We supply inspection firms and search teams, and we want a foldable quadcopter camera drone to add to our range. Crews carry it to site on foot and fly it by day and night over roofs, masts and open ground.

1. Volume: 3,000 a year.
2. It hovers for 33 minutes in still air on one battery pack, with the camera head running.
3. Take-off mass is at most 1.6 kg, pack included. Full thrust is at least twice the weight.
4. Folded, with its propellers on, it fits in 430 x 230 x 120 mm.
5. One person opens and folds it without tools or loose parts. The arms must stay open at full motor torque.
6. The head gives a thermal picture, a daylight picture and the distance to a target out to 800 m. It stays steady while the aircraft tilts up to 40 degrees sideways. It looks from 25 degrees up to straight down, and 35 degrees to each side.
7. It senses obstacles out to 15 m ahead, on both sides and behind, and it senses the ground below.
8. The pack is changed in the field without tools. A pack that is not fully home must not power the aircraft.
9. Users replace propellers with a simple key. A propeller must not fit a motor that turns the wrong way.
10. A microSD card and a USB-C port are reached from outside with the covers closed.
11. It works from -10 to 40 °C. Drips from a short shower must stay off the electronics.
12. This is a premium product: flight time and folded size come before cost, but cost still counts.
13. The maker assembles in house. It has machining, printing and electronics, and can call on suppliers for composites, sheet metal, castings, forgings, mouldings, springs, powder metal, extrusions and finishing.

---

**What must be lifted, and for how long**

Thirty-three minutes is 0.55 h. I budget 170 W in hover, so the flight uses 170 x 0.55 = 93.5 Wh. Four 6.5 Ah cells in series give 15.4 x 6.5 = 100 Wh and weigh 404 g. I estimate 1.45 kg all-up, or 14.2 N.

For a given thrust, ideal hover power falls as the propeller grows. With 9 inch propellers the rotors' share, some 155 W, would rise by 278/229 to 188 W. The total of 203 W empties the pack in under 30 minutes. I take 11 inch propellers, 278 mm across. The rotors stand at x ±202 in front and ±170 behind, 304 mm apart fore and aft. In plan this leaves 28 mm between the discs on one side.

I ask 9 N of each rotor at full thrust, 36 N in all, which is 2.5 times the weight.

**Two arms on each flank**

Fixed arms would make the aircraft 435 mm wide over the motor pods, so they must fold. Hinges with level pins would let the arms fold up, but a landing then works against the latch. Half the weight on one front leg, 159 mm out, is already 1.1 N m. On upright pins the latch sees mainly the motor's reaction, 0.17 N m at its peak.

The front arm is 175 mm long and the rear one 160 mm, with hinges 135 mm apart, so folded arms overlap. Side by side they would add about 30 mm a flank and pass the 230 mm limit. I stack them instead: front arms at 61.5 to 74.5 mm above the floor, rear arms at 18.3 to 31.3 mm. The folded rear blades lie in the gap at about 48 mm. Long front legs and short rear stubs make up the difference in height. The front legs sweep across the open rear arms, so the rear arms fold first.

The arms are channels of glass-filled nylon, 10.6 by 13 mm. The wires are laid in and a welded strip shuts the channel. As a closed box it carries the 9 N lift at about 8 MPa. The notch that lets the wires out beside the hinge is weaker and needs a load test.

**Holding an arm open**

A friction hinge would wear loose, and a locking catch adds a part to release. I use a sprung face cam. The spring gives 104 N on the stop, and the steep ramp rises 0.07 mm a degree. The holding torque is 104 x 0.07 x 57.3 = 417 N mm, or 0.4 N m without friction, over twice the motor's peak. A gentler ramp beyond it snaps the arm home from 23 degrees away. Cam and follower are metal-injection-moulded 420 steel, hardened, because two small tracks carry the whole spring force.

A 3 mm hardened pin takes the lift: 9 N x 175 mm = 1.57 N m. Bracket and lower cover hold it about 19 mm apart, so each sees 82 N. The pin bends at about 265 MPa, which suits hardened steel.

**Keeping that moment out of the plastic**

At the front hinge screws the moment is 9 x (202 - 29) = 1,557 N mm. A 1.3 mm plastic deck 30 mm wide would see some 180 MPa, far beyond PC-ABS. A die-cast A380 inner frame joins the front hinges instead, with a 3.2 mm band and a cross rib, at about 75 MPa. A 4 mm bar of 6061-T6 joins the rear hinges at about 59 MPa. The shell takes the rest.

**Motors and propellers**

Each rotor has an open outrunner with a 25 x 10 mm stator. At 650 rpm a volt it gives 0.0147 N m an ampere: 0.10 at 7 A continuous and, after losses, 0.17 at its 12 A peak. The centre of mass lies forward, so the front pair works hardest, at an estimated 0.078 N m in hover. Two 4 x 9 x 4 mm bearings carry the shaft in a turned aluminium base.

The blades pivot on shoulder rivets and fly straight when spun. Two pegs under each hub enter holes in the bell cap. Their angle is reversed for the other direction of turning, so a wrong propeller stands 1.5 mm off its seat. Its screws still reach 10 - 6 - 1.5 = 2.5 mm into the cap, however, so it can be screwed on.

**A head that looks straight down**

A two-axis head would leave heading errors in the picture and could not look aside. I use yaw, roll and pitch, each driven directly. Reaching 180 degrees a second in 0.1 s takes 31 rad/s². A 100 g head then needs about 0.001 N m in pitch. Roll needs about 0.002 and yaw about 0.005. The motors are rated at 0.018, 0.035 and 0.035 N m, which leaves room for imbalance and stiff leads.

A sideways tilt sets the ranges. To look 35 degrees aside in a 40 degree tilt takes atan(tan 35 / cos 40) = 42 degrees of yaw, so 40 would not do. To look 25 degrees up there as well takes 25 + atan(tan 40 x sin 35) = 51 degrees of pitch, and 30 would fall 21 short. The ranges are 51 degrees up to 120 down, 45 each way in roll and 43 in yaw. The stops stand 5 degrees beyond in pitch and 2 in yaw. Such short travel needs no slip rings, so the leads pass through the hollow shafts. Yaw arm, yoke and head are die-cast. The module hangs on four silicone balls and slides into a forked frame from the front.

**The pack goes in at the tail**

A hatch in the roof would take the place of the satellite receiver and add a long seam in the rain. A tapered tunnel open at the tail avoids both. Two sprung buttons latch the pack. A short connector blade meets only in the last 1.4 mm, and the pack's transistors close only while it does.

**Heat, rain and wires**

The power board and the video module share a finned plate in the lower bay. The fan moves 4 m³/h in free air. At half that, 10 W warms the air by about 15 °C. A gutter under the roof seam and lips inside the flanks lead drips away. The card slit needs a cover too, but a plug like the USB-C port's would press on the card. A silicone flap lies over the slit from outside instead, in a sunk panel. It hangs on a barbed stem, and two studs snap it shut. A locked card ends 0.3 mm short of it. Arm wires pass close beside the hinge pin, so folding hardly changes their length.

**Process by family**

At 3,000 a year, moulds pay for the shells, arms, hubs and blades, and die-casting for brackets and gimbal parts. They ask for draft, even walls and rounded inside corners. Bearing and pin seats are machined. Flat metal plates are laser-cut, which needs no tool. Gimbal motors, the rotor motors' stators and magnet rings, sensors, bearings, cells and fan are bought.

**Building and opening it**

Motors, arms, hinges, gimbal and pack are built on the bench. The body takes the fan, connector, spar and hinges, then the inner frame, then the boards and heat plate from below. The gimbal slides in, the upper boards follow, and the covers close. With the belly cover off, every power-board socket is in reach. One screw frees each hinge's lower cover once the hinge is off the aircraft.

**Against the brief**

The changes to the pack and to the propellers' pegs named below are not yet in the model that follows. They hold up the release, because the aircraft could fall.

- Volume: the chosen processes suit 3,000 a year. That in-house assembly keeps pace isn't shown; its hours for each aircraft must be worked out.
- Hover, 33 minutes: to be tested. It uses 93% of the pack.
- Mass and thrust: to be tested. Estimates are 1.45 kg and 2.5 times the weight.
- Folded size: met, about 387 x 202 x 103 mm against 430 x 230 x 120. A head swung loose adds up to 20 mm in length.
- Arms: no tools or loose parts, met. Holding torque to be tested.
- Head angles: the reach is met, each way alone and all together, with 43 degrees of yaw against 42 and 51 of pitch against 51. The view is to be tested: at that furthest look up and aside, the thermal camera's line of sight passes only about 5 mm from the nose, which hides a top corner of the picture; how much is lost must be seen. Steadiness is to be tested. Clearance inside the gimbal is only about 1 mm by estimate, so castings need checking. On the ground, full roll would put a pitch cap 2 mm below floor level, so the head must be level for landing.
- Thermal and daylight pictures: to be tested; the head carries a 640 x 512 thermal core and a 5 MP camera.
- Target distance, 800 m: to be tested; the module is rated to 1,000 m.
- Obstacle sensing: to be tested; the modules are rated to 20 m. The ground is sensed by a camera and laser module in the belly, whose range has yet to be specified and tried.
- Pack change: met. With the front arms folded, the buttons are pressed from below the arm.
- Pack not home: missed. On its latches the short blade has only about 0.9 mm of contact. It touches before they catch, so it can power a loose pack, and a small shift in flight could cut all power. Each latch must close a switch as it catches, and the blade must match its neighbours' length; that adds two switches to the pack. The pack may start only with the blade met and both switches closed; once on, it must cut out when both open or the blade parts, but not when a knock opens one. Still to be worked out, and then tested, are the switches' place beside the latches, the point in a latch's travel at which its switch opens, and the way of their leads to the pack's board.
- Propellers: changing them with a simple key is met, with two hexagon-socket screws. Keeping them off the wrong motor is missed. The pegs must grow from 1.5 mm to more than the 4 mm that the screws reach into the cap, whose peg holes are 4.6 mm deep.
- Card and USB-C: met. Both sockets are soldered to the flight board, at its edges, behind openings in the body's sides. A silicone flap closes each opening; how well they keep drips out belongs to the shower test.
- Temperature and shower: to be tested. Motors and fan inlet are open.
- Cost: not costed; tools, castings and bought parts must be priced before release.

One more weak spot: at 100.1 Wh the pack is just over the 100 Wh that airlines usually carry without approval. Whether crews need to fly with it is a question for the buyer, still open.

design.py (build123d, millimetres) builds the pieces and their assembly, and ends with product, the parts list, where each made piece names the folder of its shop programs. Its other words: bodies: what moves as one, the first standing still; joins: how the copies of a body hold; joints: a tree, each at 0 in the pose drawn; stops: copies that meet at the end of a range; followers: pushed along until they touch; springs: their two ends; cables: drawn only; order: each copy with the way it comes from, and how far; show: about six seconds of the product at work; yearly: how many are made in a year; spec: the ratings, loads, sizes and flows of such a product; drives: what moves each axis; tools: tool points with their payload; balances: it walks, flies, swims or balances. Part 1 of 4:

FILE: design.py
"""Folding camera quadcopter with a three-axis sensor head. The nose points to -y, the aircraft's left side is +x."""

import math
from functools import cache

from build123d import *


DRAFT, CORE_DRAFT, CAST_DRAFT = 1.0, 0.55, 1.5
SHUT_DRAFT = 3.0  # of a window's edges, where a mould's halves shut on each other
INSIDE_R = 0.6  # the inside corners of shells and arms
PILOT, CLEAR, BOSS = 1.6, 2.3, 4.6  # for the 2 mm thread-forming screws
SIDES = (1, -1)

# Middle body
HALF, WALL = 35.5, 1.5
FRONT_Y, TAIL_Y, BELLY_Z, RIM_Z = -97, 66, 12.5, 90
SHELF_Z, CHEST_LOW_Y, CHEST_HIGH_Y, CHEST_HALF, CHEST_BEVEL = 55, -78.5, -85, 30, 3
LOW_DECK_Z, TOP_DECK_Z, DECK, BULKHEAD_Y = 30.5, 71, 1.3, -64
FLUTE_Z, FLUTE_Y = (63.5, 58, 52.5), ((-42, -16), (-36, -10), (-30, -6))
EYE_Y, EYE_Z, EYE_SIZE = 46, 82.5, (13, 8)  # windows of the flank range modules
CARD_Y, CARD_Z, CARD_SIZE = 6.5, 74.1, (12, 1.8)
DISH_HALF, DISH_Z, DISH_DEPTH = 10, (71.4, 84), 0.6  # the sunk panel round the card slit
CARD_STEM, CARD_STUDS = (CARD_Y, 81), [(CARD_Y + s * 8, 73.6) for s in SIDES]  # they hold the card slit's flap
USB_Y, USB_Z, USB_SIZE, TETHER_Y, TETHER_D = -10, 78.3, (12.4, 7), -21, 2
TAIL_VENT_Z, GRILLE_Z, BLIND_X, BLIND_DEPTH = (16, 20, 24), (18, 22, 26, 30, 34), (17, 28.5), 0.5  # beside the fan the grille is blind, so that no air turns back there
BAFFLE_Z, BAFFLE_T, BAFFLE_NOTCH = 41, 4, (12.6, 29.4, -70.8)  # foam shuts the chamber above the fan
FAN_Z, FAN_S, FAN_T, FAN_P = 26, 25, 10, 20  # a 25 mm fan and its holes
LID_SCREWS = [(s * 31.5, y) for s in SIDES for y in (-38, 22)]
BELLY_SCREWS = [(s * x, y) for s in SIDES for x, y in ((31.6, -58), (20, 62))]
FRAME_SCREWS = [(s * x, y) for s in SIDES for x, y in ((14, -93.2), (19, -67.6))]

# Covers
SKIN = 1.3
ROOF_Z, ROOF_HALF, EAVES_Z = 95.5, 13, 91.6
DOME_Y, DOME_FOOT, DOME_TOP, DOME_SEAT_Z, DOME_Z = 35.7, 46, 40.6, 93.4, 103.3
DOME_SCREWS = [(15.6, 0), (0, 15.6), (-15.6, 0), (0, -15.6)]
CHIN_Z, COWL_BEVEL = 68, 1
SPINE_BLEND = 3  # inside the cowl the spine runs smoothly into the flanks
COWL_ROWS = [(-158, 9, 87.2, 87), (-140, 10.5, 92, 90.3), (-120, 11.5, 95.3, 90.5), (-97, 12.5, 97.8, 91.3), (-73, 13, 99, 91.8), (-44, 13, 99.3, 92)]  # y, the hump's half width and height, the edge's height
NOSE_PLAN = [(10, -153.5, 14), (23.2, -140.5, 2), (45.7, -140.5, 2.5), (46.7, -124, 16), (35.4, -103.5, 12)]
SEAM_PLAN = [(HALF, -49.5), (21.5, -60, 22), (13, -75, 4)]  # where the cowl meets the top cover
NOSE_EYE_X, NOSE_EYE_Z, NOSE_EYE_SIZE = 33.5, 78.8, (15.8, 8.8)
CHIN_SCREWS = [(s * x, y) for s in SIDES for x, y in ((37.3, -119.5), (27, -100.6))]
KEEL_Z, BELLY_PADS = 8.8, [(s * 28, y) for s in SIDES for y in (-72.4, 22)]
LIP_Z, LIP_T, LIP_PLAY, GUTTER_W, GUTTER_LIP = 88.8, 1.1, 0.2, 3.6, (0.9, 27)  # laps under the seams of the roof; the gutter's lip: height and half width

# Arms and hinges; heights are from the arm's top face
ARM_W, ARM_H, ARM_WALL, KNUCKLE_D, KNUCKLE_H, POD_D, POD_H, POD_FLOOR = 10.6, 13, 1.3, 12, 5.6, 31, 5.3, 2
PIVOT_X, PIN_D, PIN_L, PIN_TOP, SHIM = 43, 3, 22, 6, 0.5
ENDS = {
    "front": dict(y=-80, top=74.5, rotor=(202, -152), fold=110, seat=-9, notch=11, leg=61.5, lamp=15.5, plate=3, tongue=TOP_DECK_Z,
                  plan=[(HALF, -98.5), (37.5, -98), (38, -95), (50.3, -95.8), (50.3, -72.5), (38, -69.5), (37.5, -67), (HALF, -66.5)], hollow=(44.5, -91.3, 4.5, 80), screw=(38.9, -87.9),
                  facets=[((36, -83, 88.3), (50, -85.5, 83.5), (36, -76, 88.3)), ((36, -83, 88.3), (36, -95, 84.3), (50, -85.5, 83.5)), ((36, -76, 88.3), (50, -78, 83.5), (36, -68, 83))]),
    "rear": dict(y=55, top=31.3, rotor=(170, 152), fold=-123, seat=-6.3, notch=22, leg=18.3, lamp=12.5, plate=4, tongue=22.5,
                 plan=[(HALF, 36.5), (52.5, 50), (52.5, 65), (HALF, 65)], hollow=(40.6, 45.4, 3.2, 35), screw=(38.4, 62.3),
                 facets=[((36, 40, 41.2), (50, 40, 41.2), (36, 60, 41.2)), ((HALF, 36.5, 34.5), (52.5, 50, 34.5), (HALF, 43, 41.2)), ((52.5, 50, 38), (52.5, 66, 38), (50, 50, 41.2))]),
}
TONGUE_X, TONGUE_HALF, TONGUE_SCREW_X, TONGUE_SCREW_Y, WIRE_WAY = 25, 8.6, 29, 6, 6.6
SPAR_T, SPAR_HALF, SPAR_NECK_Y = 4, 33.6, (50.5, 58.6)  # the bar that joins the rear hinges
# A motor's reaction, 0.17 N m at its peak, tends to fold its arm. Without friction the detent holds 0.4 N m on the stop and 0.5 at the top of its steep ramp, which rises at 44 degrees.
# The gentle ramp then pushes back with 0.17 to 0.2 N m, so an arm snaps to either stop from 23 degrees away. The steep ramp runs on 6 degrees past each stop, to take up the play of lug and ears.
CAM_D, CAM_H, CAM_DEPTH, CAM_LUG, TRACK_BORE = 9.8, 2.8, 1.5, (7.4, 3), 6.8  # lug: reach and width
STEEP, GENTLE = (5, 0.07), (18, 0.024)  # the ramps, from the stop on: degrees of fold, and lift a degree
FOLLOWER_Z, FOLLOWER_H, FOLLOWER_EARS, TOOTH_FLAT, TOOTH_GENTLE = 0.45, 1, (13.2, 2.2), 3, 6  # a tooth's flanks have the ramps' slopes; degrees of its half tip and gentle flank
HINGE_SPRING = (1.5, 9.2, 7.25, 9.1)  # wire, outside, fitted and free length; 104 to 149 N, ends closed and ground
DIMPLE_FROM_ROTOR, DIMPLE_D = 31, 4.5
LEG_W, LEG_TAPER, LEG_CUP, LEG_SCREW_Y, LAMP_X, LAMP_Z = 11.2, 1.6, 2.8, 12.9, 6.9, -8
AIR_HOLE, POD_AIR_PCD, CUP_AIR_PCD = 3, 24.4, 21.2  # four holes in each floor let air through the windings

# Rotor motor, 2510 outrunner; heights are from the base's seat
BELL_D, RING_Z, CAP_Z, HUB_Z = 30, (5.6, 17), 18.7, 20.4
BASE_D, BASE_H, TUBE_D, TUBE_Z, MOTOR_PCD = 21, 3, 11, 14.5, 16
STATOR_D, STATOR_Z, STATOR_H, SLOTS, POLES, RING_BORE = 25, 5.5, 10, 12, 14, 28.7
TOOTH_W, SLEEVE_T, MAGNET_W = 2, 1.2, 4  # a stator tooth, the steel behind the magnets, and a magnet; the iron stays under 1.7 T
SHAFT_D, SHAFT_Z, BEARING_D, BEARING_H, SPIGOT_Z, NOSE_D, CAP_BOSS_D, RECESS_D, RECESS_Z = 4, (-2, 21.7), 9, 4, 15.8, 5.4, 12.4, 26.5, 17.2
CLIP_WASHER = 0.3  # keeps the clip off the bearing's shield
VENT_R, VENT_W, VENT_ARC, VENTS = 12, 2, 62, 4
MOTOR_SCREWS = [(sx * MOTOR_PCD / 2 * math.sqrt(0.5), sy * MOTOR_PCD / 2 * math.sqrt(0.5)) for sx in SIDES for sy in SIDES]

# Propeller, 11 x 4.5 inches
HUB_L, HUB_W, HUB_PLATE, HUB_GAP, POST_HALF, HUB_SCREW_X, BLADE_PIN_X = 29, 10, 1.5, 3, 6.1, 4, 10
RIVET_D, RIVET_TAIL_D, RIVET_BORE, RIVET_HEAD = 2.8, 2.2, 1.4, (4.4, 0.9)  # shoulder, hollow tail and head of a blade's pivot
KEY_D, KEY_H, KEY_PCD, KEY_ANGLE, KEY_HOLE, PLATE_EYE = 1.4, 1.5, 9.2, 60, 1.6, 3
ROOT_R, ROOT_H, NECK_HALF = 3.6, 2.8, 3.3
HEEL_FLAT = 0.5  # the gate lies on it, so that its vestige passes the hub's post
BLADE_TAIL, TAIL_TAPER = 0.3, (1, 0.55)  # the tail thickens by 0.55 within 1 of its edge, to the least wall that fills
AEROFOIL, NOSE_R, CAMBER = ((0.15, 0.88), (0.35, 1), (0.7, 0.8)), 0.28, 0.035  # thickness along the chord and the nose's radius, as shares of the greatest thickness
BLADE_ROWS = [(7, 3.25, -3.25, 0, 2.7), (13, 4.4, -4.6, 10, 2.6), (21, 8, -10, 21, 2.3), (32, 11, -14.5, 22, 2.1), (50, 10.5, -13.5, 16, 1.9), (75, 8.5, -11, 12, 1.6),
              (100, 6.5, -8.5, 9.5, 1.35), (117, 4, -7.3, 8, 1.15), (124, 0.8, -7.4, 7.5, 1.05), (129, -3.8, -8, 7, 0.95)]  # from the pin: station, leading and trailing edge, pitch angle, thickness
CORNERS = {"front left": ("front", 1, 50), "front right": ("front", -1, 116), "rear left": ("rear", 1, 111), "rear right": ("rear", -1, 51)}  # end, side, propeller's bearing

# Gimbal
GIMBAL_Y, PITCH_Y, GIMBAL_Z = -131, -138, 31.3  # the yaw axis, the pitch axis, and the height of roll and pitch
HEAD_W, HEAD_H, HEAD_R, FACE_Y, HEAD_SPLIT_Y, HEAD_BACK_Y, HEAD_WALL, FACE_T = 53, 42.6, 7.5, -152.6, -124, -121, 1.2, 2.4
THERMAL_AT, THERMAL_D, CAMERA_AT, CAMERA_D, RANGER_AT, RANGER_SIZE = (-11.3, 37), 15, (10, 35.5), 21, (2, 17.6), (24, 9)
WINDOW_PLAY, WINDOW_T, FACE_HOLE = 0.1, 0.8, (2.6, 1.6)  # the small hole in the face's lower left corner: diameter and depth
HEAD_SCREWS = [(sx * 21, GIMBAL_Z + sz * 16.4) for sx in SIDES for sz in SIDES]
SENSOR_SCREWS = [(THERMAL_AT[0] + s * 6, THERMAL_AT[1] + s * 5) for s in SIDES] + [(CAMERA_AT[0] + s * 5.5, CAMERA_AT[1] + s * 5) for s in SIDES] + [(RANGER_AT[0] + s * 9, RANGER_AT[1]) for s in SIDES]
SLIM_MOTOR, BIG_MOTOR, SMALL_MOTOR = (22, 10.5, 14, 2), (26, 9, 14, 2), (22, 7, 11, 1.6)  # yaw, roll and pitch: diameter, length, screw circle, screw
PITCH_SPIGOT, IDLER_GAP, IDLER_FLANGE, IDLER_L = (7, 0.8), 1.2, (8.1, 0.8), 8  # a spigot centres each face of the pitch motor; the gap lets the head in beside it
YOKE_X, YOKE_FLOOR_X, YOKE_OUT_X, HOUSING_D, YOKE_TOP_Z, BAR_Y, CAP_T = 31, 32.4, 33.9, 24, 43.3, (-108.9, -106.4), 1.2
YOKE_KNEE_Y = -112.6
YAW_RANGE, ROLL_RANGE, PITCH_RANGE = (-43, 43), (-45, 45), (-120, 51)
OVERTRAVEL, YAW_HUB_D, YAW_LUG_R, YAW_SWEEP_R = (2, 5), 20, 14, 21.5  # yaw and pitch stops this far beyond their ranges save the leads when the power is off
SWAY = 2.5  # room all round what hangs on the dampers
FINGER_W, FINGER_R, NOTCH_R = 3, (11.7, 13.7), (11, 17.3)  # the yaw stop: a finger of the yaw arm stands in a notch of the gimbal plate, so the two sway together
STOP_PIN, STOP_R, STOP_AT, STOP_RIB = (2, 6), 7, 45, 1.4  # the pitch stop
YAW_ARM_Z, YAW_ARM_T, YAW_ARM_HALF, YAW_MOTOR_Z, YAW_GROOVE = 67, 2.8, 6, 70.9, (2.8, 1.4)  # the head's corners sweep 34.6 round its centre; groove: half width and floor
FRAME_T, BAND_T, BAND_Y, MOUNT_T, DAMPER_NECK = 2, 3.2, -96.5, 2, 4.5  # the frame is thicker in the band that joins the front hinges
DAMPERS = [(s * x, y) for s in SIDES for x, y in ((16.2, -136.8), (12.5, -115.5))]

# Battery
PACK_PLAY, PACK_WALL, CAP_WALL, PACK_SPLIT_Y, PACK_END_Y = 0.25, 1.1, 1.4, 45.5, 69
PACK_R, PACK_NOSE_R, PACK_INNER_CORNER, CHEEK_R = 0.5, 0.9, 3.3, 0.4  # inside corners, the case's front edge, its room's section before the inset, and the carrier's edge in that corner
CELL_SIZE, CELL_Y, TAB_X, TAB_SLOT, PLUG_Z, PLUG_PITCH = (61, 91, 7.7), -47.5, 14, (13, 1.6), 60, 2.5
PLUG_BLADES = (6, 6, 6, 5, 1.6, 5, 6, 6, 6)  # their reach: plus, data, seated, data, minus; the short one meets only in the last 1.4 of the pack's way
CARRIER_WALL, END_PLATE_T, END_FOAM, CAP_RIB_X, CAP_RIB_Z = 1.3, 1, (1.5, 1), 11, 43  # the walls that take the cells' ends; foam: free and squeezed
BUMPER, BUMPER_POCKET = (5, 7), (6.8, 4.5)  # diameter and length; squeezed, they keep the pack on its latches, and push an unlatched one off its short blade
LATCH_Y, LATCH_Z, LATCH_H, LATCH_X, BUTTON_X, BUTTON_H, LATCH_TRAVEL, LATCH_SPRING = (45.8, 59.6), 60.5, 12.6, 26.5, 39, 8.4, 2, (0.5, 5, 13, 18)
CELL_FOAM = {"Front": (2, -39, -15), "Rear": (3, 25, 43)}  # free thickness and ends of the pads, which the tapering case squeezes by 29 to 40 %
PLUG_SCREWS, PLUG_LOW_Z, SOCKET_SIZE = [(s * 7, -71) for s in SIDES], 56.8, (25, 9)

# Boards: outline, height of the underside, screws
PCB = 1.6
POWER_BOARD, POWER_Z, POWER_SCREWS = (-31.5, 31.5, -24, 44), 21.4, [(s * 19.5, y) for s in SIDES for y in (-20, 40)]
VIDEO_BOARD, VIDEO_SCREWS = (-26.5, 26.5, -60.5, -26.5), [(s * 19.5, y) for s in SIDES for y in (-57, -30)]
FLIGHT_BOARD, FLIGHT_Z, FLIGHT_SCREWS = (-33, 33.4, -34, 18), 75, [(s * x, y) for s in SIDES for x, y in ((27, -29.5), (10, 13.5))]
GROMMET_D, GROMMET_NECK, GROMMET_LIP, GROMMET_POST, BARO_AT = 7.4, 5.4, 1.2, 4, (-12, 4.5)  # the flight board floats on four grommets
GIMBAL_BOARD, GIMBAL_BOARD_Z, GIMBAL_SCREWS = (-23, 23, -110, -72), 77, [(s * 19.5, y) for s in SIDES for y in (-106.5, -75.5)]
PACK_BOARD, PACK_BOARD_Y, PACK_SCREWS = (-29, 29, 35.5, 66), -54.4, [(s * 25, 51) for s in SIDES]
LAMP_BOARD, LAMP_PCB, LAMP_WIRE_X = (0.4, 9.2, -3.2, 3.2), 1, 2.2
POWER_SOCKETS = {"flight": (0, -20.5), "gimbal": (-11.85, -20.5), "video": (11.5, -20.5), "fan": (-4, -14.5), "battery": (4, -14.5), "down": (0, 40.5)}  # on the underside
VIDEO_SOCKETS, AERIAL_X = {"head": (-12, -29), "card": (-3.5, -29), "flight": (5, -29), "power": (12, -29)}, 25  # on the underside
FLIGHT_SOCKETS = {"power": (0, -30), "gimbal": (-13, -30), "video": (13, -30), "receiver": (0, 14), "left": (20, 14), "right": (-20, 14), "tail": (-20, 7.5), "card": (22, -8)}
GIMBAL_SOCKETS = {"yaw": (-11, -106.5), "roll": (0, -106.5), "pitch": (11, -106.5), "power": (-9, -75.5), "flight": (0, -75.5), "head": (10, -75.5), "left": (19.5, -97), "right": (-19.5, -97)}
SOCKET_H, PAD_X, PAD_PITCH, SUPPLY_PAD_Y, MOTOR_PAD_Y, LAMP_PAD_Y = 6.3, 28, 4.6, -20, {"front": 0, "rear": 24}, {"front": -11.5, "rear": 36}  # a socket's height is with its plug
WIRE_CLIP_Y, FLANK_RUN_Z = (-31, -44, 40), 17.5
CELL_PADS, BUTTON_PAD, THERMISTOR_PAD = [(25, 62), (-26, 58), (15, 53.5), (-26, 43), (25, 39.5)], (-16.5, 63.5), (-24, 63.5)  # from the minus to the plus
SINK_HALF, SINK_T, SINK_PAD, FIN_X, FIN_TIP_Z = 22.5, 1.5, 0.8, (-12, -6, 0, 6, 12), 12
SINK_WINDOW, SINK_NOTCH = (-16.4, 16.4, -32, -11.5), (-4.6, 4.6, 37.5, 50)  # the boards' sockets look through these
RANGE_SIZE, RANGE_EAR, RANGE_SCREW, DOWN_Y, DOWN_Z, DOWN_SCREW_X = (16, 9, 9), 1.5, (5, 11.5), 53, 15.2, 13

# Worked out from the sizes above
for e in ENDS.values():
    e["length"] = math.hypot(e["rotor"][0] - PIVOT_X, e["rotor"][1] - e["y"])
    e["heading"] = math.degrees(math.atan2(e["rotor"][1] - e["y"], e["rotor"][0] - PIVOT_X))
    e["turn"] = math.copysign(1, e["fold"])
    e["foot"] = e["top"] - ARM_H - SHIM
    e["crest"] = abs(e["fold"]) / 2 - STEEP[0] - GENTLE[0] - TOOTH_FLAT  # half the angle of the cam's flat top
    e["midway"] = e["heading"] + e["fold"] / 2  # the bearing of the follower's teeth
    e["ear"] = e["notch"] + 3
    e["screws"] = [(TONGUE_SCREW_X, e["y"] + s * TONGUE_SCREW_Y) for s in SIDES]
CAM_LIFT, MOTOR_WAY_D, YAW_STOP = STEEP[0] * STEEP[1] + GENTLE[0] * GENTLE[1], SLIM_MOTOR[0] + 2 * SWAY, YAW_RANGE[1] + OVERTRAVEL[0]
CHEST_LEAN = math.degrees(math.atan2(CHEST_LOW_Y - CHEST_HIGH_Y, SHELF_Z - BELLY_Z))
FRAME_TOP_Z, MOUNT_Z, ROLL_SEAT_Y, PITCH_SEAT_X = TOP_DECK_Z + FRAME_T, YAW_MOTOR_Z + SLIM_MOTOR[1], BAR_Y[1] + BIG_MOTOR[1], YOKE_X - SMALL_MOTOR[1]
BAND_Z, SPAR_TOP_Z = TOP_DECK_Z + BAND_T, ENDS["rear"]["tongue"] + SPAR_T
BLADE_X = [(k - (len(PLUG_BLADES) - 1) / 2) * PLUG_PITCH for k in range(len(PLUG_BLADES))]
GROMMET_Z = FLIGHT_Z - GROMMET_LIP, FLIGHT_Z + PCB + GROMMET_LIP
PACK_Z, SINK_Z = (LOW_DECK_Z + TOP_DECK_Z) / 2, POWER_Z - SINK_PAD - SINK_T
BLADE_STOP = math.degrees(math.atan2(HUB_W / 2, POST_HALF - BLADE_PIN_X) - math.asin(NECK_HALF / math.hypot(HUB_W / 2, POST_HALF - BLADE_PIN_X)))
RANGE_PLACES = [*(Location((s * NOSE_EYE_X, NOSE_PLAN[2][1] + 2.4, NOSE_EYE_Z - RANGE_SIZE[2] / 2)) for s in SIDES),
                *(Location((s * (HALF - 2), EYE_Y, EYE_Z - RANGE_SIZE[2] / 2), (0, 0, s * 90)) for s in SIDES),
                Location((0, TAIL_Y - 2, EYE_Z - RANGE_SIZE[2] / 2), (0, 0, 180))]
RANGE_SCREWS = [(place * Location((s * RANGE_SCREW[0], RANGE_SCREW[1], 0))).position for place in RANGE_PLACES for s in SIDES]


# Features that the pieces are built from. "along" is the axis of a feature; its outline lies on the other two.

def slope(degrees):
    return math.tan(math.radians(degrees))


def spot(along, u, v, level):
    return Vector({"x": (level, u, v), "y": (u, level, v), "z": (u, v, level)}[along])


def outline(points, level, along="z", inset=0.0):
    """A closed wire through (u, v) or (u, v, corner radius), drawn in by inset."""
    flat = [Vector(p[0], p[1]) for p in points]
    hand = math.copysign(1, sum(a.cross(b).Z for a, b in zip(flat, flat[1:] + flat[:1])))
    corners = []
    for k, p in enumerate(flat):
        a, b = (p - flat[k - 1]).normalized(), (flat[(k + 1) % len(flat)] - p).normalized()
        bend = math.atan2(a.cross(b).Z, a.dot(b))
        left = Vector(-a.Y - b.Y, a.X + b.X).normalized()
        p += left * (hand * inset / math.cos(bend / 2))
        r = max(points[k][2] - inset * hand * math.copysign(1, bend), 0.2) if len(points[k]) > 2 and points[k][2] else 0
        run = r * math.tan(abs(bend) / 2)
        corners.append([spot(along, q.X, q.Y, level) for q in (p - a * run, p + left * math.copysign(r / math.cos(bend / 2) - r, bend), p + b * run)])
    edges = []
    for here, following in zip(corners, corners[1:] + corners[:1]):
        if (here[0] - here[2]).length > 1e-6:
            edges.append(Edge.make_three_point_arc(*here))
        edges.append(Edge.make_line(here[2], following[0]))
    return Wire(edges)


def prism(points, start, end, draft=0.0, along="z", inset=0.0):
    """The outline at start, drawn out to end and narrowing by the draft."""
    first = outline(points, start, along, inset)
    if not draft:
        return Solid.extrude(Face(first), spot(along, 0, 0, end - start))
    return Solid.make_loft([first, outline(points, end, along, inset + abs(end - start) * slope(draft))], ruled=True)


def rect(u0, u1, v0, v1, r=0):
    return [(u0, v0, r), (u1, v0, r), (u1, v1, r), (u0, v1, r)]


def centred(u, v, size, r=0):
    return rect(u - size[0] / 2, u + size[0] / 2, v - size[1] / 2, v + size[1] / 2, r)


def block(x0, x1, y0, y1, z0, z1):
    return prism(rect(x0, x1, y0, y1), z0, z1)


def both_sides(half):
    """An outline from its +x half."""
    return half + [(-p[0], *p[1:]) for p in reversed(half)]


def peg(u, v, d, start, end, draft=0.0, along="z"):
    """A round post or hole, d across at start and narrowing by the draft toward end."""
    plane = Plane(spot(along, u, v, start), z_dir=spot(along, 0, 0, end - start))
    if not draft:
        return Solid.make_cylinder(d / 2, abs(end - start), plane)
    return Solid.make_cone(d / 2, d / 2 - abs(end - start) * slope(draft), abs(end - start), plane)


def pilot(u, v, start, end, along="z"):
    """The cored hole that a 2 mm screw forms its thread in."""
    return peg(u, v, PILOT + 0.05, start, end, CORE_DRAFT, along)


def turned(profile):
    """A solid of revolution about z from (radius, z) corners."""
    return Solid.revolve(Face(Wire.make_polygon([(r, 0, z) for r, z in profile])), 360, Axis.Z)


def circle_of(count, d, first=0.0):
    return [(d / 2 * math.cos(math.radians(first + 360 * k / count)), d / 2 * math.sin(math.radians(first + 360 * k / count))) for k in range(count)]


def cut(*solids):
    add(list(solids), mode=Mode.SUBTRACT)


def inside_corners(part):
    """The sharp edges at which two faces meet hollow."""
    faces = {}
    for face in part.faces():
        for edge in face.edges():
            faces.setdefault(edge, []).append(face)

    def hollow(edge):
        first, second = (faces[edge][k].normal_at(edge @ 0.5) for k in (0, -1))
        return first.get_angle(second) > 40 and part.is_inside(edge @ 0.5 + (first - second).normalized() * 0.05)

    return part.edges().filter_by(hollow)


def structural(edge):
    """Not the floor of a screw's hole, nor the step on a post."""
    return edge.geom_type != GeomType.CIRCLE or edge.radius > BOSS / 2


def bore_of(hole):
    """What a jig-drilled hole takes away: the drill with its point, then reamer, tap and countersink."""
    r, depth = hole["d"] / 2, hole["depth"]
    wide, reach = hole.get("tap", hole.get("ream", 0)) / 2, hole.get("tap_depth", depth - 0.5)
    profile = [(0, depth + r / slope(59)), (r, depth), *([(r, reach), (wide, reach)] if wide else [])]
    mouth, sink = wide or r, hole.get("countersink", 0) / 2
    profile += [(mouth, sink - mouth), (sink, 0), (sink, -0.5)] if sink else [(mouth, -0.5)]
    return Plane(hole["at"], z_dir=hole["along"]) * turned([*profile, (0, -0.5)])


def drilled(blank, holes):
    with BuildPart() as piece:
        add(blank)
        cut(*map(bore_of, holes))
    return piece.part


def mirrored(shape, about=Plane.YZ):
    with BuildPart() as piece:
        add(shape.mirror(about))
    return piece.part


# Middle body: a top tray, the battery tunnel, a lower bay and the front chamber that joins them

def tunnel(start, end, inset=0.0, corner=2.5):
    """The battery tunnel's section, which narrows from the tail forward."""
    section = rect(WALL - HALF, HALF - WALL, LOW_DECK_Z + DECK, TOP_DECK_Z - DECK, corner)
    return prism(section, start, end, CORE_DRAFT, "y", inset + (TAIL_Y - start) * slope(CORE_DRAFT))


def chest_y(z):
    return CHEST_LOW_Y - (z - BELLY_Z) * slope(CHEST_LEAN)


def hull_plan(z, inset=0.0, back=TAIL_Y):
    y = chest_y(z) + inset
    return both_sides([(CHEST_HALF - inset / 3, y), (HALF - inset, y + CHEST_BEVEL - inset / 3), (HALF - inset, back)])


FAN_PLACE = Location((0, chest_y(FAN_Z), FAN_Z), (CHEST_LEAN, 0, 0))  # on the chest's outer face; its y points into the body
CHEST_WALL = WALL * math.cos(math.radians(CHEST_LEAN))


@cache
def upper_room():
    inner, lean = HALF - WALL, slope(CORE_DRAFT)
    with BuildPart() as room:
        add(prism(rect(-inner, inner, FRONT_Y - 5, TAIL_Y - WALL), RIM_Z, TOP_DECK_Z, CORE_DRAFT))
        inner -= (RIM_Z - TOP_DECK_Z) * lean
        add(prism(rect(-inner, inner, FRONT_Y + WALL, BULKHEAD_Y - WALL), TOP_DECK_Z, SHELF_Z + WALL, CORE_DRAFT))
        levels = []
        for z in (SHELF_Z + WALL, BELLY_Z):
            x, y = inner - (TOP_DECK_Z - z) * lean, chest_y(z) + WALL
            levels.append(outline(both_sides([(CHEST_HALF - 0.5, y), (x, y + 2.2), (x, BULKHEAD_Y - WALL - (TOP_DECK_Z - z) * lean)]), z))
        add(Solid.make_loft(levels, ruled=True))
        cut(*(peg(x, y, BOSS + 0.4, TOP_DECK_Z, BELLY_Z - 1 if y > -80 else SHELF_Z, -CORE_DRAFT) for x, y in FRAME_SCREWS),
            *(peg(x, y, 5.4, RIM_Z, TOP_DECK_Z - 1, -CORE_DRAFT) for x, y in LID_SCREWS),
            *(peg(x, y, d, z, TOP_DECK_Z - 1, draft) for x, y in FLIGHT_SCREWS for d, z, draft in ((GROMMET_D - 1.4, GROMMET_Z[0], -DRAFT), (GROMMET_POST - 0.08, GROMMET_Z[1], -CORE_DRAFT))),
            *(peg(p.X, p.Y, BOSS, p.Z, TOP_DECK_Z - 1, -DRAFT) for p in RANGE_SCREWS[4:]))
        add([*(pilot(x, y, TOP_DECK_Z, TOP_DECK_Z - 7) for x, y in FRAME_SCREWS),
             *(peg(x, y, 2.6, RIM_Z, RIM_Z - 5, CORE_DRAFT) for x, y in LID_SCREWS),
             *(pilot(x, y, GROMMET_Z[1], TOP_DECK_Z) for x, y in FLIGHT_SCREWS),
             *(pilot(p.X, p.Y, p.Z, TOP_DECK_Z + 0.5) for p in RANGE_SCREWS[4:])])
    return room.part


@cache
def lower_room():
    rear = [(s * x, y) for s in SIDES for x, y in ENDS["rear"]["screws"]]
    mouth, lean = BULKHEAD_Y - 8, (LOW_DECK_Z - BELLY_Z) * slope(SHUT_DRAFT)
    with BuildPart() as room:
        add(prism(rect(WALL - HALF, HALF - WALL, mouth - 1, TAIL_Y - WALL), BELLY_Z, LOW_DECK_Z, CORE_DRAFT))
        cut(prism([(mouth - 2, BELLY_Z), (mouth, BELLY_Z), (mouth + lean, LOW_DECK_Z), (mouth - 2, LOW_DECK_Z)], -HALF, HALF, along="x"))  # where it opens into the front chamber
        cut(*(peg(x, y, BOSS, POWER_Z + PCB, LOW_DECK_Z + 1, -DRAFT) for x, y in POWER_SCREWS + VIDEO_SCREWS),
            *(peg(x, y, 5.4, BELLY_Z, LOW_DECK_Z + 1, -CORE_DRAFT) for x, y in BELLY_SCREWS),
            *(peg(x, y, 7.2, SPAR_TOP_Z, LOW_DECK_Z + 1, -DRAFT) for x, y in rear),
            *(prism(rect(x, math.copysign(HALF, x), y - 0.6, y + 0.6), SPAR_TOP_Z, LOW_DECK_Z + 1, -DRAFT) for x, y in rear))
        add([*(pilot(x, y, POWER_Z + PCB, LOW_DECK_Z) for x, y in POWER_SCREWS + VIDEO_SCREWS),
             *(pilot(x, y, BELLY_Z, BELLY_Z + 8) for x, y in BELLY_SCREWS),
             *(peg(x, y, 3.5, SPAR_TOP_Z, LOW_DECK_Z + 0.4, CORE_DRAFT) for x, y in rear)])
    return room.part


@cache
def flank_openings(side):
    inner, outer = side * (HALF - 2.6), side * (HALF + 1)
    shapes = [centred(EYE_Y, EYE_Z, EYE_SIZE, 1),
              *(rect(e["y"] - TONGUE_HALF - 0.2, e["y"] + TONGUE_HALF + 0.2, e["foot"] - e["plate"] - 0.2, e["tongue"] + 0.2) for e in ENDS.values()),
              rect(LATCH_Y[0] - 0.6, LATCH_Y[1] + 0.2, LATCH_Z - LATCH_H / 2 - 0.3, LATCH_Z + LATCH_H / 2 + 0.3, 2),
              rect(LATCH_Y[1] - 1, TAIL_Y, LATCH_Z - BUTTON_H / 2 - 0.4, LATCH_Z + BUTTON_H / 2 + 0.4),
              centred(CARD_Y, CARD_Z, CARD_SIZE, 0.6) if side > 0 else centred(USB_Y, USB_Z, USB_SIZE, 2.5)]
    flutes = [prism(rect(*ys, z - 0.9, z + 0.9, 0.8), side * HALF, side * (HALF - 0.5), 30, "x") for z, ys in zip(FLUTE_Z, FLUTE_Y)]
    dish = prism(rect(CARD_Y - DISH_HALF, CARD_Y + DISH_HALF, *DISH_Z, 2.5), HALF, HALF - DISH_DEPTH, 45, "x")
    return [prism(s, inner, outer, along="x") for s in shapes] + flutes + [dish] * (side > 0) + [
        peg(*at, TETHER_D, inner, outer, along="x") for at in ([CARD_STEM, *CARD_STUDS] if side > 0 else [(TETHER_Y, USB_Z)])]


@cache
def chest_openings():
    slots = [(s * x0, s * x1, z, depth) for s in SIDES for z in GRILLE_Z for x0, x1, depth in ((0.8, math.sqrt(11.5 ** 2 - (z - FAN_Z) ** 2 * 1.55), 2.2), (*BLIND_X, BLIND_DEPTH))]
    return [prism(rect(x0, x1, z - 1.3, z + 1.3, 0.8), chest_y(z) - 1, chest_y(z) + depth, along="y") for x0, x1, z, depth in slots] + [
        peg(p.X, p.Z, 3.1, p.Y - 2, p.Y + 1.5, along="y") for p in ((FAN_PLACE * Pos(s * FAN_P / 2, CHEST_WALL / 2, -FAN_P / 2)).position for s in SIDES)]


@cache
def tail_openings():
    vents = [prism(rect(s * 2, s * 15, z - 1, z + 1, 0.8), TAIL_Y - 2.2, TAIL_Y + 1, along="y") for s in SIDES for z in TAIL_VENT_Z]
    with BuildPart() as bay:
        add(tunnel(TAIL_Y, BULKHEAD_Y))
        fillet(bay.edges().group_by(Axis.Y)[0], INSIDE_R)
    return [bay.part, prism(centred(0, EYE_Z, EYE_SIZE, 1), TAIL_Y - 2.2, TAIL_Y + 1, along="y"),
            prism(centred(0, PLUG_Z, (SOCKET_SIZE[0] - 1, 8), 0.5), BULKHEAD_Y + 0.5, BULKHEAD_Y - 2.2, along="y"), *vents]


@cache
def make_middle_body():
    shelf = [(FRONT_Y, SHELF_Z + 0.25), (CHEST_HIGH_Y + CHEST_BEVEL, SHELF_Z), (TAIL_Y, SHELF_Z), (TAIL_Y, RIM_Z), (FRONT_Y, RIM_Z)]
    with BuildPart() as body:
        add(Solid.make_loft([outline(hull_plan(z), z) for z in (BELLY_Z, SHELF_Z + 1)], ruled=True))
        add(prism(shelf, -HALF, HALF, along="x"))
        fillet(inside_corners(body.part), INSIDE_R)
        for room in (lower_room(), upper_room()):
            earlier = inside_corners(body.part)
            cut(room)
            fillet((inside_corners(body.part) - earlier).filter_by(structural), INSIDE_R)
        cut(*tail_openings())
        cut(*flank_openings(1), *flank_openings(-1), *chest_openings())
    return body.part


def baffle_plan():
    """It follows the front chamber's walls; the wires rise in its two notches."""
    lean, (inner, outer, notch) = (TOP_DECK_Z - BAFFLE_Z) * slope(CORE_DRAFT), BAFFLE_NOTCH
    x, front, back = HALF - WALL - (RIM_Z - BAFFLE_Z) * slope(CORE_DRAFT), chest_y(BAFFLE_Z) + WALL, BULKHEAD_Y - WALL - lean
    return both_sides([(CHEST_HALF - 0.5, front, 1), (x, front + 2.2, 1), (x, back, 0.6), (outer, back, 0.6), (outer, notch, 1), (inner, notch, 1), (inner, back, 0.6)])


def make_air_baffle():
    with BuildPart() as baffle:
        add(prism(baffle_plan(), 0, BAFFLE_T))
    return baffle.part


# Top cover, antenna cover, nose cowl, chin and belly

def roof(drop):
    """Everything under the top cover's crowned face, lowered by drop."""
    edge = EAVES_Z - 3 * (ROOF_Z - EAVES_Z) / (HALF - ROOF_HALF)
    return prism(both_sides([(HALF + 3, RIM_Z - 5), (HALF + 3, edge - drop), (ROOF_HALF, ROOF_Z - drop, 12)]), -80, TAIL_Y + 5, along="y")


LID_PLAN = both_sides([*((p[0], p[1] + 0.3, *p[2:]) for p in reversed(SEAM_PLAN)), (HALF, TAIL_Y, 3.5)])


def lid_lips(reach):
    """Outlines of the lips that lap inside the flanks and the tail; with reach, of their roots in the cover's wall."""
    x, y = HALF - WALL - LIP_PLAY, TAIL_Y - WALL - LIP_PLAY
    return [*(rect(s * (x - LIP_T), s * (x + reach), *ys) for s in SIDES for ys in ((-33.5, 17.5), (26.5, 60))), rect(-29, 29, y - LIP_T, y + reach)]


@cache
def lid_room():
    with BuildPart() as room:
        add(prism(LID_PLAN, RIM_Z - 1, ROOF_Z, 15, inset=SKIN - 0.2))
        add(roof(SKIN), mode=Mode.INTERSECT)
        cut(peg(0, DOME_Y, DOME_FOOT + 3, DOME_SEAT_Z - SKIN, ROOF_Z), *(peg(x, y, 6.4, RIM_Z, ROOF_Z) for x, y in LID_SCREWS))
        cut(*(prism(root, RIM_Z, ROOF_Z, -DRAFT) for root in lid_lips(1)))
    return room.part


@cache
def make_top_cover():
    with BuildPart() as cover:
        add(prism(LID_PLAN, RIM_Z, ROOF_Z + 1, 15))
        add(roof(0), mode=Mode.INTERSECT)
        cut(lid_room())
        add([prism(lip, RIM_Z, LIP_Z, DRAFT) for lip in lid_lips(0)])
        cut(peg(0, DOME_Y, DOME_FOOT + 0.4, DOME_SEAT_Z, ROOF_Z + 1, -2), prism(centred(0, DOME_Y, (20, 20), 2), RIM_Z, ROOF_Z))
        cut(*(peg(x, DOME_Y + y, CLEAR, RIM_Z, ROOF_Z) for x, y in DOME_SCREWS))
        cut(*(peg(x, y, 1.9, RIM_Z - 1, ROOF_Z) for x, y in LID_SCREWS), *(peg(x, y, 3.5, RIM_Z + 1, ROOF_Z) for x, y in LID_SCREWS))
    return cover.part


@cache
def dome_room():
    foot, top = DOME_FOOT / 2 - SKIN, DOME_TOP / 2 - SKIN + 0.3
    with BuildPart() as room:
        add(turned([(0, DOME_SEAT_Z - 1), (foot, DOME_SEAT_Z - 1), (foot - 0.1, DOME_SEAT_Z + 2.5), (top, DOME_Z - SKIN), (0, DOME_Z - SKIN)]))
        cut(*(peg(x, y, BOSS, DOME_SEAT_Z + 1, DOME_Z, -DRAFT) for x, y in DOME_SCREWS))
        add([pilot(x, y, DOME_SEAT_Z, DOME_Z - 2) for x, y in DOME_SCREWS])
    return room.part


def make_antenna_cover():
    with BuildPart() as dome:
        add(turned([(0, DOME_SEAT_Z), (DOME_FOOT / 2, DOME_SEAT_Z), (DOME_FOOT / 2 - 0.1, DOME_SEAT_Z + 2.5), (DOME_TOP / 2, DOME_Z), (0, DOME_Z)]))
        fillet(dome.edges().group_by(Axis.Z)[-1], 1)
        cut(dome_room())
        fillet(inside_corners(dome.part).filter_by(structural), INSIDE_R)
    return dome.part


def hump_flank(points, blend):
    """From the spine's edge outward. With a blend it leaves the spine level, so much further in."""
    flank, out = Edge.make_spline(points), Vector(math.copysign(1, points[0].X), 0, 0)
    if not blend:
        return flank
    return Edge.make_spline([points[0] - out * blend, *points[1:]], tangents=[out, flank % 1], parameters=[0, 9, 18, 27, 41], scale=False)


def hump(drop, blend=0):
    """Everything under the cowl's upper face, lowered by drop: a flat spine between hollow flanks."""
    sections = []
    for y, half, high, edge in COWL_ROWS:
        flank = [(half, high), (half + 6, edge + 0.68 * (high - edge)), (26, edge + 0.3 * (high - edge)), (HALF, edge), (50, edge - 0.4)]
        left, right = (hump_flank([Vector(s * x, y, z - drop) for x, z in flank], blend) for s in SIDES)
        floor = [Vector(s * 50, y, CHIN_Z - 5) for s in SIDES]
        sections.append(Wire([Edge.make_line(right @ 0, left @ 0), left, Edge.make_line(left @ 1, floor[0]), Edge.make_line(*floor), Edge.make_line(floor[1], right @ 1), right]))
    return Solid.make_loft(sections)


COWL_PLAN = both_sides([*NOSE_PLAN, (HALF + 0.4, SEAM_PLAN[0][1] - 0.2), *((p[0], p[1] - 0.1, p[2]) for p in SEAM_PLAN[1:])])


def behind_nose():
    """Where the cowl's skirt gives way to the middle body."""
    return prism([(FRONT_Y - 0.35, CHIN_Z - 2), (FRONT_Y - 0.1, RIM_Z), (0, RIM_Z), (0, CHIN_Z - 2)], -60, 60, along="x")


@cache
def cowl_room():
    with BuildPart() as room:
        add(prism(COWL_PLAN, CHIN_Z - 1, 102, DRAFT, inset=SKIN))
        add(hump(SKIN + 0.05, SPINE_BLEND), mode=Mode.INTERSECT)
        walls = [f for f in room.faces() if abs(f.normal_at().Z) < 0.1]
        fillet([e for f in walls for e in f.edges() if e.bounding_box().min.Z > NOSE_EYE_Z], INSIDE_R)
        cut(*(peg(x, y, BOSS, FRAME_TOP_Z, 102, -CORE_DRAFT) for x, y in CHIN_SCREWS))
        fillet([e for e in room.edges(Select.NEW) if e.is_closed and e.center().Z > NOSE_EYE_Z], INSIDE_R)
        add([pilot(x, y, FRAME_TOP_Z - 0.1, FRAME_TOP_Z + 8) for x, y in CHIN_SCREWS])
    return room.part


def nose_windows():
    return [prism(centred(s * NOSE_EYE_X, NOSE_EYE_Z, NOSE_EYE_SIZE, 0.8), NOSE_PLAN[2][1] - 2, NOSE_PLAN[2][1] + 2.2, along="y") for s in SIDES]


def gutter():
    """A ledge under the seam. It locates the cowl between the flanks, and the top cover holds it down; its lip stands behind that cover's wall."""
    half, (high, lip_half) = HALF - WALL - LIP_PLAY, GUTTER_LIP
    seam = both_sides([(HALF + 0.4, FRONT_Y), *COWL_PLAN[len(NOSE_PLAN):len(NOSE_PLAN) + len(SEAM_PLAN)]])
    with BuildPart() as ledge:
        add(prism(seam, LIP_Z, RIM_Z + high, inset=-GUTTER_W))
        add(block(-half, half, -85, 0, LIP_Z, RIM_Z + high), mode=Mode.INTERSECT)
        cut(prism(seam, RIM_Z, RIM_Z + high, inset=LIP_T - GUTTER_W), *(block(s * lip_half, s * HALF, -85, 0, RIM_Z, RIM_Z + high) for s in SIDES))
        cut(prism(seam, LIP_Z, RIM_Z, inset=SKIN + (RIM_Z - CHIN_Z) * slope(DRAFT) - 0.2))
    return ledge.part


@cache
def make_nose_cowl():
    with BuildPart() as cowl:
        add(prism(COWL_PLAN, CHIN_Z, 103, DRAFT))
        add(hump(0), mode=Mode.INTERSECT)
        skirt = [f for f in cowl.faces() if abs(f.normal_at().Z) < 0.1 and (f.center().Y < FRONT_Y or abs(f.center().X) > HALF - 1)]
        chamfer([e for f in skirt for e in f.edges() if e.bounding_box().min.Z > NOSE_EYE_Z], COWL_BEVEL)
        cut(cowl_room())
        cut(behind_nose(), *nose_windows())
        add(gutter())
    return cowl.part


def make_chin_plate():
    with BuildPart() as chin:
        add(prism(COWL_PLAN, CHIN_Z, CHIN_Z + SKIN, inset=SKIN + 0.25))
        cut(block(-60, 60, FRONT_Y - 0.2, 0, 0, 100))
        add([peg(x, y, 6.2, CHIN_Z + 0.5, TOP_DECK_Z) for x, y in CHIN_SCREWS])
        cut(peg(0, GIMBAL_Y, 2 * (FINGER_R[1] + SWAY), CHIN_Z - 1, TOP_DECK_Z), *(peg(x, y, CLEAR, CHIN_Z, TOP_DECK_Z + 1) for x, y in CHIN_SCREWS))
        cut(*(peg(x, y, 4.1, CHIN_Z - 1, CHIN_Z + 1.7) for x, y in CHIN_SCREWS))
        swing = YAW_STOP + math.degrees(math.asin(2 * YAW_ARM_HALF / MOTOR_WAY_D))
        with Locations(Location((0, GIMBAL_Y, CHIN_Z), (0, 0, 90 - swing))):  # the yaw arm swings in this notch
            add(Solid.make_cylinder(YAW_SWEEP_R, SKIN, angle=2 * swing), mode=Mode.SUBTRACT)
        cut(block(-YAW_HUB_D / 2 - 0.6, YAW_HUB_D / 2 + 0.6, GIMBAL_Y, 0, CHIN_Z, TOP_DECK_Z))  # it slides on from the front, round the fitted gimbal
    return chin.part


def belly_lips():
    """They locate the belly cover between the flanks."""
    return [prism(rect(s * (HALF - 2.9), s * (HALF - WALL - 0.2), -45, 35), BELLY_Z + 1.2, KEEL_Z + 1, -DRAFT) for s in SIDES]


@cache
def belly_room():
    plan, floor = hull_plan(BELLY_Z), KEEL_Z + SKIN
    with BuildPart() as room:
        add(Solid.make_loft([outline(plan, floor, inset=WALL + 0.6), outline(plan, BELLY_Z, inset=WALL)], ruled=True))
        add(block(-50, 50, -100, 100, BELLY_Z, 30))
        cut(*(peg(x, y, 6.6, BELLY_Z, floor - 1) for x, y in BELLY_SCREWS), *(peg(s * DOWN_SCREW_X, DOWN_Y, BOSS, DOWN_Z, floor - 1, -DRAFT) for s in SIDES))
        cut(*belly_lips(), *(block(s * (HALF - 2.4), s * (HALF - 1), -44.8, 34.8, floor - 1, BELLY_Z) for s in SIDES))
        add([pilot(s * DOWN_SCREW_X, DOWN_Y, DOWN_Z + 1, KEEL_Z + 1) for s in SIDES])
    return room.part


def make_belly_cover():
    plan = hull_plan(BELLY_Z)
    with BuildPart() as belly:
        add(Solid.make_loft([outline(plan, KEEL_Z, inset=1.2), outline(plan, KEEL_Z + 1.2, inset=0.05), outline(plan, BELLY_Z)], ruled=True))
        add(belly_lips())
        add([peg(s * DOWN_SCREW_X, DOWN_Y, BOSS + 1, DOWN_Z, BELLY_Z - 1) for s in SIDES])
        cut(belly_room())
        cut(*(peg(x, y, CLEAR, KEEL_Z, BELLY_Z + 1) for x, y in BELLY_SCREWS), *(peg(x, y, 4.1, KEEL_Z - 1, KEEL_Z + 1.8) for x, y in BELLY_SCREWS))
        cut(*(prism(rect(x - 1.2, x + 1.2, 30, 44, 1), KEEL_Z - 1, BELLY_Z) for x in range(-15, 16, 6)))
        cut(*(peg(s * 5, DOWN_Y, 7.4, KEEL_Z - 1, BELLY_Z) for s in SIDES))
    return belly.part


def make_port_flap():
    """A plug with a lip that catches behind the wall, on a tether with a barbed stem."""
    port, behind = centred(USB_Y, USB_Z, USB_SIZE, 2.5), WALL + 0.2 - HALF
    with BuildPart() as flap:
        add([prism(port, -HALF, behind, along="x"), prism(port, behind, behind + 0.4, 45, "x", -0.35)])
        add([peg(TETHER_Y, USB_Z, TETHER_D, -HALF, behind, along="x"), peg(TETHER_Y, USB_Z, TETHER_D + 0.7, behind, behind + 0.7, 40, "x")])
        add([prism(port, -HALF, -HALF - 0.8, along="x", inset=-1.2), prism(rect(TETHER_Y - 2, USB_Y, USB_Z - 2, USB_Z + 2, 1.5), -HALF, -HALF - 0.8, along="x")])
    return flap.part


def make_card_flap():
    """It lies in the sunk panel, over the slit. Its barbed stem stays in the wall; the two studs snap in and out."""
    floor, behind = HALF - DISH_DEPTH, HALF - WALL - 0.2
    with BuildPart() as flap:
        add(prism(rect(CARD_Y - DISH_HALF + 0.8, CARD_Y + DISH_HALF - 0.8, DISH_Z[0] + 0.8, DISH_Z[1] - 0.8, 1.7), floor, floor + 0.8, along="x"))
        add([peg(*at, TETHER_D, floor, behind, along="x") for at in (CARD_STEM, *CARD_STUDS)])
        add([peg(*CARD_STEM, TETHER_D + 0.7, behind, behind - 0.7, 40, "x"), *(peg(*at, TETHER_D + 0.4, behind, behind - 0.3, 40, "x") for at in CARD_STUDS)])
    return flap.part


# Inner frame and heat plate

FRAME_PLAN = both_sides([(8, -147.5, 6), (20.2, -139.5, 4), (23.5, -129.5, 2), (41.5, -129.5, 2.5), (40.3, -116.3, 3), (32.6, -104, 4), (32.6, -64.3, 2)])
FRAME_WINDOWS = [rect(-13, 13, -88.5, -76.5, 2), *(rect(s * 20, s * 31, -121, -111.5, 2) for s in SIDES)]
FRAME_FORK = [rect(-SLIM_MOTOR[0] / 2 - 0.7, SLIM_MOTOR[0] / 2 + 0.7, -155, GIMBAL_Y), rect(-YAW_ARM_HALF - 1.2, YAW_ARM_HALF + 1.2, GIMBAL_Y, GIMBAL_Y + YAW_LUG_R + SWAY, 1.5)]  # the finished gimbal slides in from the front

def frame_holes():
    through = [(x, y, CLEAR) for x, y in FRAME_SCREWS + CHIN_SCREWS + PLUG_SCREWS] + [(s * x, y, 2.8) for s in SIDES for x, y in ENDS["front"]["screws"]]
    threaded = [*(tuple(p) for p in RANGE_SCREWS[:4]), *((x, y, GIMBAL_BOARD_Z) for x, y in GIMBAL_SCREWS)]
    return [*(dict(at=(x, y, BAND_Z if y > BAND_Y else FRAME_TOP_Z), along=(0, 0, -1), d=d, depth=BAND_T + 0.5) for x, y, d in through),
            *(dict(at=(x, y, z), along=(0, 0, -1), d=1.6, depth=z - TOP_DECK_Z + 1.6, tap=2, tap_depth=z - TOP_DECK_Z + 0.9) for x, y, z in threaded)]


@cache
def frame_casting():
    with BuildPart() as frame:
        add(prism(FRAME_PLAN, TOP_DECK_Z, FRAME_TOP_Z, 2))
        add([peg(x, y, BOSS, GIMBAL_BOARD_Z, FRAME_TOP_Z - 0.5, -2) for x, y in GIMBAL_SCREWS] + [peg(p.X, p.Y, BOSS, p.Z, FRAME_TOP_Z - 0.5, -2) for p in RANGE_SCREWS[:4]])
        half, back, _ = FRAME_PLAN[len(FRAME_PLAN) // 2 - 1]
        add(prism(rect(-half, half, BAND_Y, back, 2), FRAME_TOP_Z - 0.5, BAND_Z, 2, inset=0.3))
        add([prism(rib, FRAME_TOP_Z - 0.5, GIMBAL_BOARD_Z - 0.6, 3) for rib in (rect(-31.5, 31.5, -91.1, -88.9), *(rect(s * 18.6, s * 20.4, -106, -76) for s in SIDES))])
        cut(*(prism(w, BAND_Z + 0.1, TOP_DECK_Z - 0.1, 3) for w in FRAME_WINDOWS), peg(0, GIMBAL_Y, MOTOR_WAY_D, TOP_DECK_Z, FRAME_TOP_Z + 1, -3))
        cut(*(prism(w, TOP_DECK_Z, FRAME_TOP_Z + 1, -3) for w in FRAME_FORK))
        cut(*(peg(x, y, DAMPER_NECK, TOP_DECK_Z, FRAME_TOP_Z + 1, -3) for x, y in DAMPERS))
    return frame.part


def make_inner_frame():
    return drilled(frame_casting(), frame_holes())


def spar_plan():
    y, (fore, aft) = ENDS["rear"]["y"], SPAR_NECK_Y
    return both_sides([(TONGUE_X - 1, fore, 1.5), (TONGUE_X - 1, y - TONGUE_HALF, 1.5), (SPAR_HALF, y - TONGUE_HALF, 1), (SPAR_HALF, y + TONGUE_HALF, 1), (TONGUE_X - 1, y + TONGUE_HALF, 1.5), (TONGUE_X - 1, aft, 1.5)])


SPAR_HOLES = [dict(at=(s * x, y, SPAR_T), along=(0, 0, -1), d=2.7, depth=SPAR_T + 0.5) for s in SIDES for x, y in ENDS["rear"]["screws"]]


def make_rear_spar():
    """It carries the rear rotors' bending moment from hinge to hinge, so that the body takes only their lift."""
    return drilled(prism(spar_plan(), 0, SPAR_T), SPAR_HOLES)


def make_heat_plate():
    y0, y1 = VIDEO_BOARD[2] - 0.5, POWER_BOARD[3]
    with BuildPart() as plate:
        add(prism(rect(-SINK_HALF - 0.5, SINK_HALF + 0.5, y0, y1, 3), SINK_Z, SINK_Z + SINK_T, 2))
        cut(*(prism(rect(*opening, 1.5), SINK_Z, POWER_Z, -3) for opening in (SINK_WINDOW, SINK_NOTCH)))
        runs = lambda x: ((y0 + 1, SINK_WINDOW[2] - 0.6), (SINK_WINDOW[3] + 0.6, y1 - 1 if x else SINK_NOTCH[2] - 0.6))
        add([prism(rect(x - 0.9, x + 0.9, *ys, 0.6), SINK_Z, FIN_TIP_Z, 2.2) for x in FIN_X for ys in runs(x)])
        add([peg(x, y, 5, SINK_Z + 1, POWER_Z, 3) for x, y in POWER_SCREWS + VIDEO_SCREWS])
        cut(*(peg(x, y, 2.5, SINK_Z, POWER_Z + 1, -3) for x, y in POWER_SCREWS + VIDEO_SCREWS))
    return plate.part


# Hinges, drawn for the left side

def polar(length, degrees):
    return Vector(length * math.cos(math.radians(degrees)), length * math.sin(math.radians(degrees)))


@cache
def hinge_room(end):
    """The bracket's hollows: the fan that the arm sweeps, whose two ends are the stops, the spring's well, the keyways and the wire way."""
    e = ENDS[end]
    x, y, top, foot, half = PIVOT_X, e["y"], e["top"], e["foot"], ARM_W / 2 + 0.03
    spread, folded = e["heading"], e["heading"] + e["fold"]
    first, last = polar(half, spread - 90 * e["turn"]), polar(half, folded + 90 * e["turn"])
    fan = [first + polar(30, spread), first, last, last + polar(30, folded), polar(45, (spread + folded) / 2)]
    seat, guide = top + FOLLOWER_Z + FOLLOWER_H + HINGE_SPRING[2], top + FOLLOWER_Z + FOLLOWER_H + CAM_LIFT + 0.3
    hx, hy, hd, hz = e["hollow"]
    with BuildPart() as room:
        add([peg(x, y, CAM_D + 0.3, top, guide, CAST_DRAFT), peg(x, y, HINGE_SPRING[1] + 0.65, top, seat, CAST_DRAFT)])
        cut(peg(x, y, 5.3, top + 2.8, seat + 1, -CAST_DRAFT))
        add(Location((x, y, 0), (0, 0, e["midway"])) * prism(centred(0, 0, (FOLLOWER_EARS[1] + 0.12, FOLLOWER_EARS[0] + 0.4)), top, guide))
        add(prism([(x + p.X, y + p.Y) for p in fan], foot, top + 0.25, DRAFT))
        add(peg(x, y, KNUCKLE_D + 0.7, foot, top + 0.25, DRAFT))
        add(prism(rect(TONGUE_X - 2, x, y - WIRE_WAY / 2 - 0.2, y + WIRE_WAY / 2 + 0.2), foot, top - 6.3, 2))
        add(peg(hx, hy, hd + 0.5, max(foot, top - 1) if end == "rear" else foot, hz, 2))
    return room.part


def hinge_holes(end):
    e = ENDS[end]
    return [dict(at=(PIVOT_X, e["y"], e["top"] + 2.8), along=(0, 0, 1), d=2.8, depth=PIN_TOP - 2.8 + 0.3, ream=PIN_D - 0.02, countersink=PIN_D + 0.5),  # the pin stops where the reamer ends
            dict(at=(*e["screw"], e["foot"]), along=(0, 0, 1), d=1.6, depth=7, tap=2, tap_depth=6),
            *(dict(at=(x, y, e["foot"]), along=(0, 0, 1), d=2.7, depth=e["tongue"] - e["foot"] + 0.5) for x, y in e["screws"])]


@cache
def bracket_casting(end):
    e = ENDS[end]
    plan = [(x - 0.4 * (x == HALF), y) for x, y in e["plan"]]
    with BuildPart() as bracket:
        add(prism(plan, e["foot"], e["foot"] + 28, DRAFT))
        cut(prism([(30, e["foot"] - 1), (HALF, e["foot"] - 1), (HALF + 30 * slope(CORE_DRAFT), e["foot"] + 29), (30, e["foot"] + 29)], -110, 80, along="y"))
        for a, b, c in e["facets"]:
            split(bisect_by=Plane(a, z_dir=(Vector(b) - Vector(a)).cross(Vector(c) - Vector(a))), keep=Keep.BOTTOM)
        add(prism(rect(TONGUE_X, HALF + 1, e["y"] - TONGUE_HALF, e["y"] + TONGUE_HALF), e["foot"], e["tongue"], DRAFT))
        cut(hinge_room(end))
    return bracket.part


def make_front_left_bracket():
    return drilled(bracket_casting("front"), hinge_holes("front"))


def make_rear_left_bracket():
    return drilled(bracket_casting("rear"), hinge_holes("rear"))


def make_front_right_bracket():
    return mirrored(make_front_left_bracket())


def make_rear_right_bracket():
    return mirrored(make_rear_left_bracket())


def cover_plan(end):
    """A hinge cover's outline about its pin: the bracket's foot and tongue."""
    e = ENDS[end]
    plan = [(HALF, -95.3), (50.3, -95.8), (50.3, -72.5), (HALF, -69)] if end == "front" else e["plan"]
    tongue = [(HALF, TONGUE_HALF, 0), (TONGUE_X, TONGUE_HALF, 1.5), (TONGUE_X, -TONGUE_HALF, 1.5), (HALF, -TONGUE_HALF, 0)]
    return [(x - PIVOT_X, y - e["y"], 0 if x == HALF else 1.5) for x, y in plan] + [(x - PIVOT_X, y, r) for x, y, r in tongue]


def cover_holes(end):
    """The cover is pushed over the pin and held by a screw of its own, so a hinge is whole off the aircraft and opens without harm."""
    e = ENDS[end]
    t = e["plate"]
    screw = dict(d=2.05, depth=t + 1.5, tap=2.5, tap_depth=t + 1) if end == "front" else dict(d=2.7, depth=t + 0.5)
    return [dict(at=(0, 0, t), along=(0, 0, -1), d=2.8, depth=t + 1.5, ream=PIN_D + 0.01, countersink=PIN_D + 0.4),
            dict(at=(e["screw"][0] - PIVOT_X, e["screw"][1] - e["y"], t), along=(0, 0, -1), d=2.2, depth=t + 0.5),
            *(dict(at=(TONGUE_SCREW_X - PIVOT_X, s * TONGUE_SCREW_Y, t), along=(0, 0, -1), **screw) for s in SIDES)]


def make_front_hinge_cover():
    return drilled(prism(cover_plan("front"), 0, ENDS["front"]["plate"]), cover_holes("front"))


def make_rear_hinge_cover():
    return drilled(prism(cover_plan("rear"), 0, ENDS["rear"]["plate"]), cover_holes("rear"))


def lobes(flat, gentle, high):
    """Two opposite lobes along x, from their tips on z = 0 down to -high. Their flanks are helical: flat, gentle for so many degrees, then steep."""
    knee = gentle * GENTLE[1]
    corners = [(flat, 0), (flat + gentle, -knee), (flat + gentle + (high - knee) / STEEP[1], -high)]
    sections = []
    for x in (1, CAM_D / 2 + 0.3):
        point = lambda a, z: Vector(x, x * slope(a), z)
        flanks = [Edge.make_spline([point(s * (a + (b - a) * k / 4), u + (v - u) * k / 4) for k in range(5)], parameters=list(range(5))) for s in SIDES for (a, u), (b, v) in zip(corners, corners[1:])]
        sections.append(Wire([*flanks, *(Edge.make_line(point(a, z), point(-a, z)) for a, z in corners[::2])]))
    lobe = Solid.make_loft(sections, ruled=True)
    return [lobe, lobe.rotate(Axis.Z, 180)]


def cam_key(start, end, play=0.0):
    """The cam's outline. Its lug points along the arm."""
    with BuildPart() as key:
        add([peg(0, 0, CAM_D + play, start, end), prism(rect(TRACK_BORE / 2, CAM_LUG[0], -CAM_LUG[1] / 2, CAM_LUG[1] / 2, 0.5), start, end, inset=-play / 2)])
    return key.part
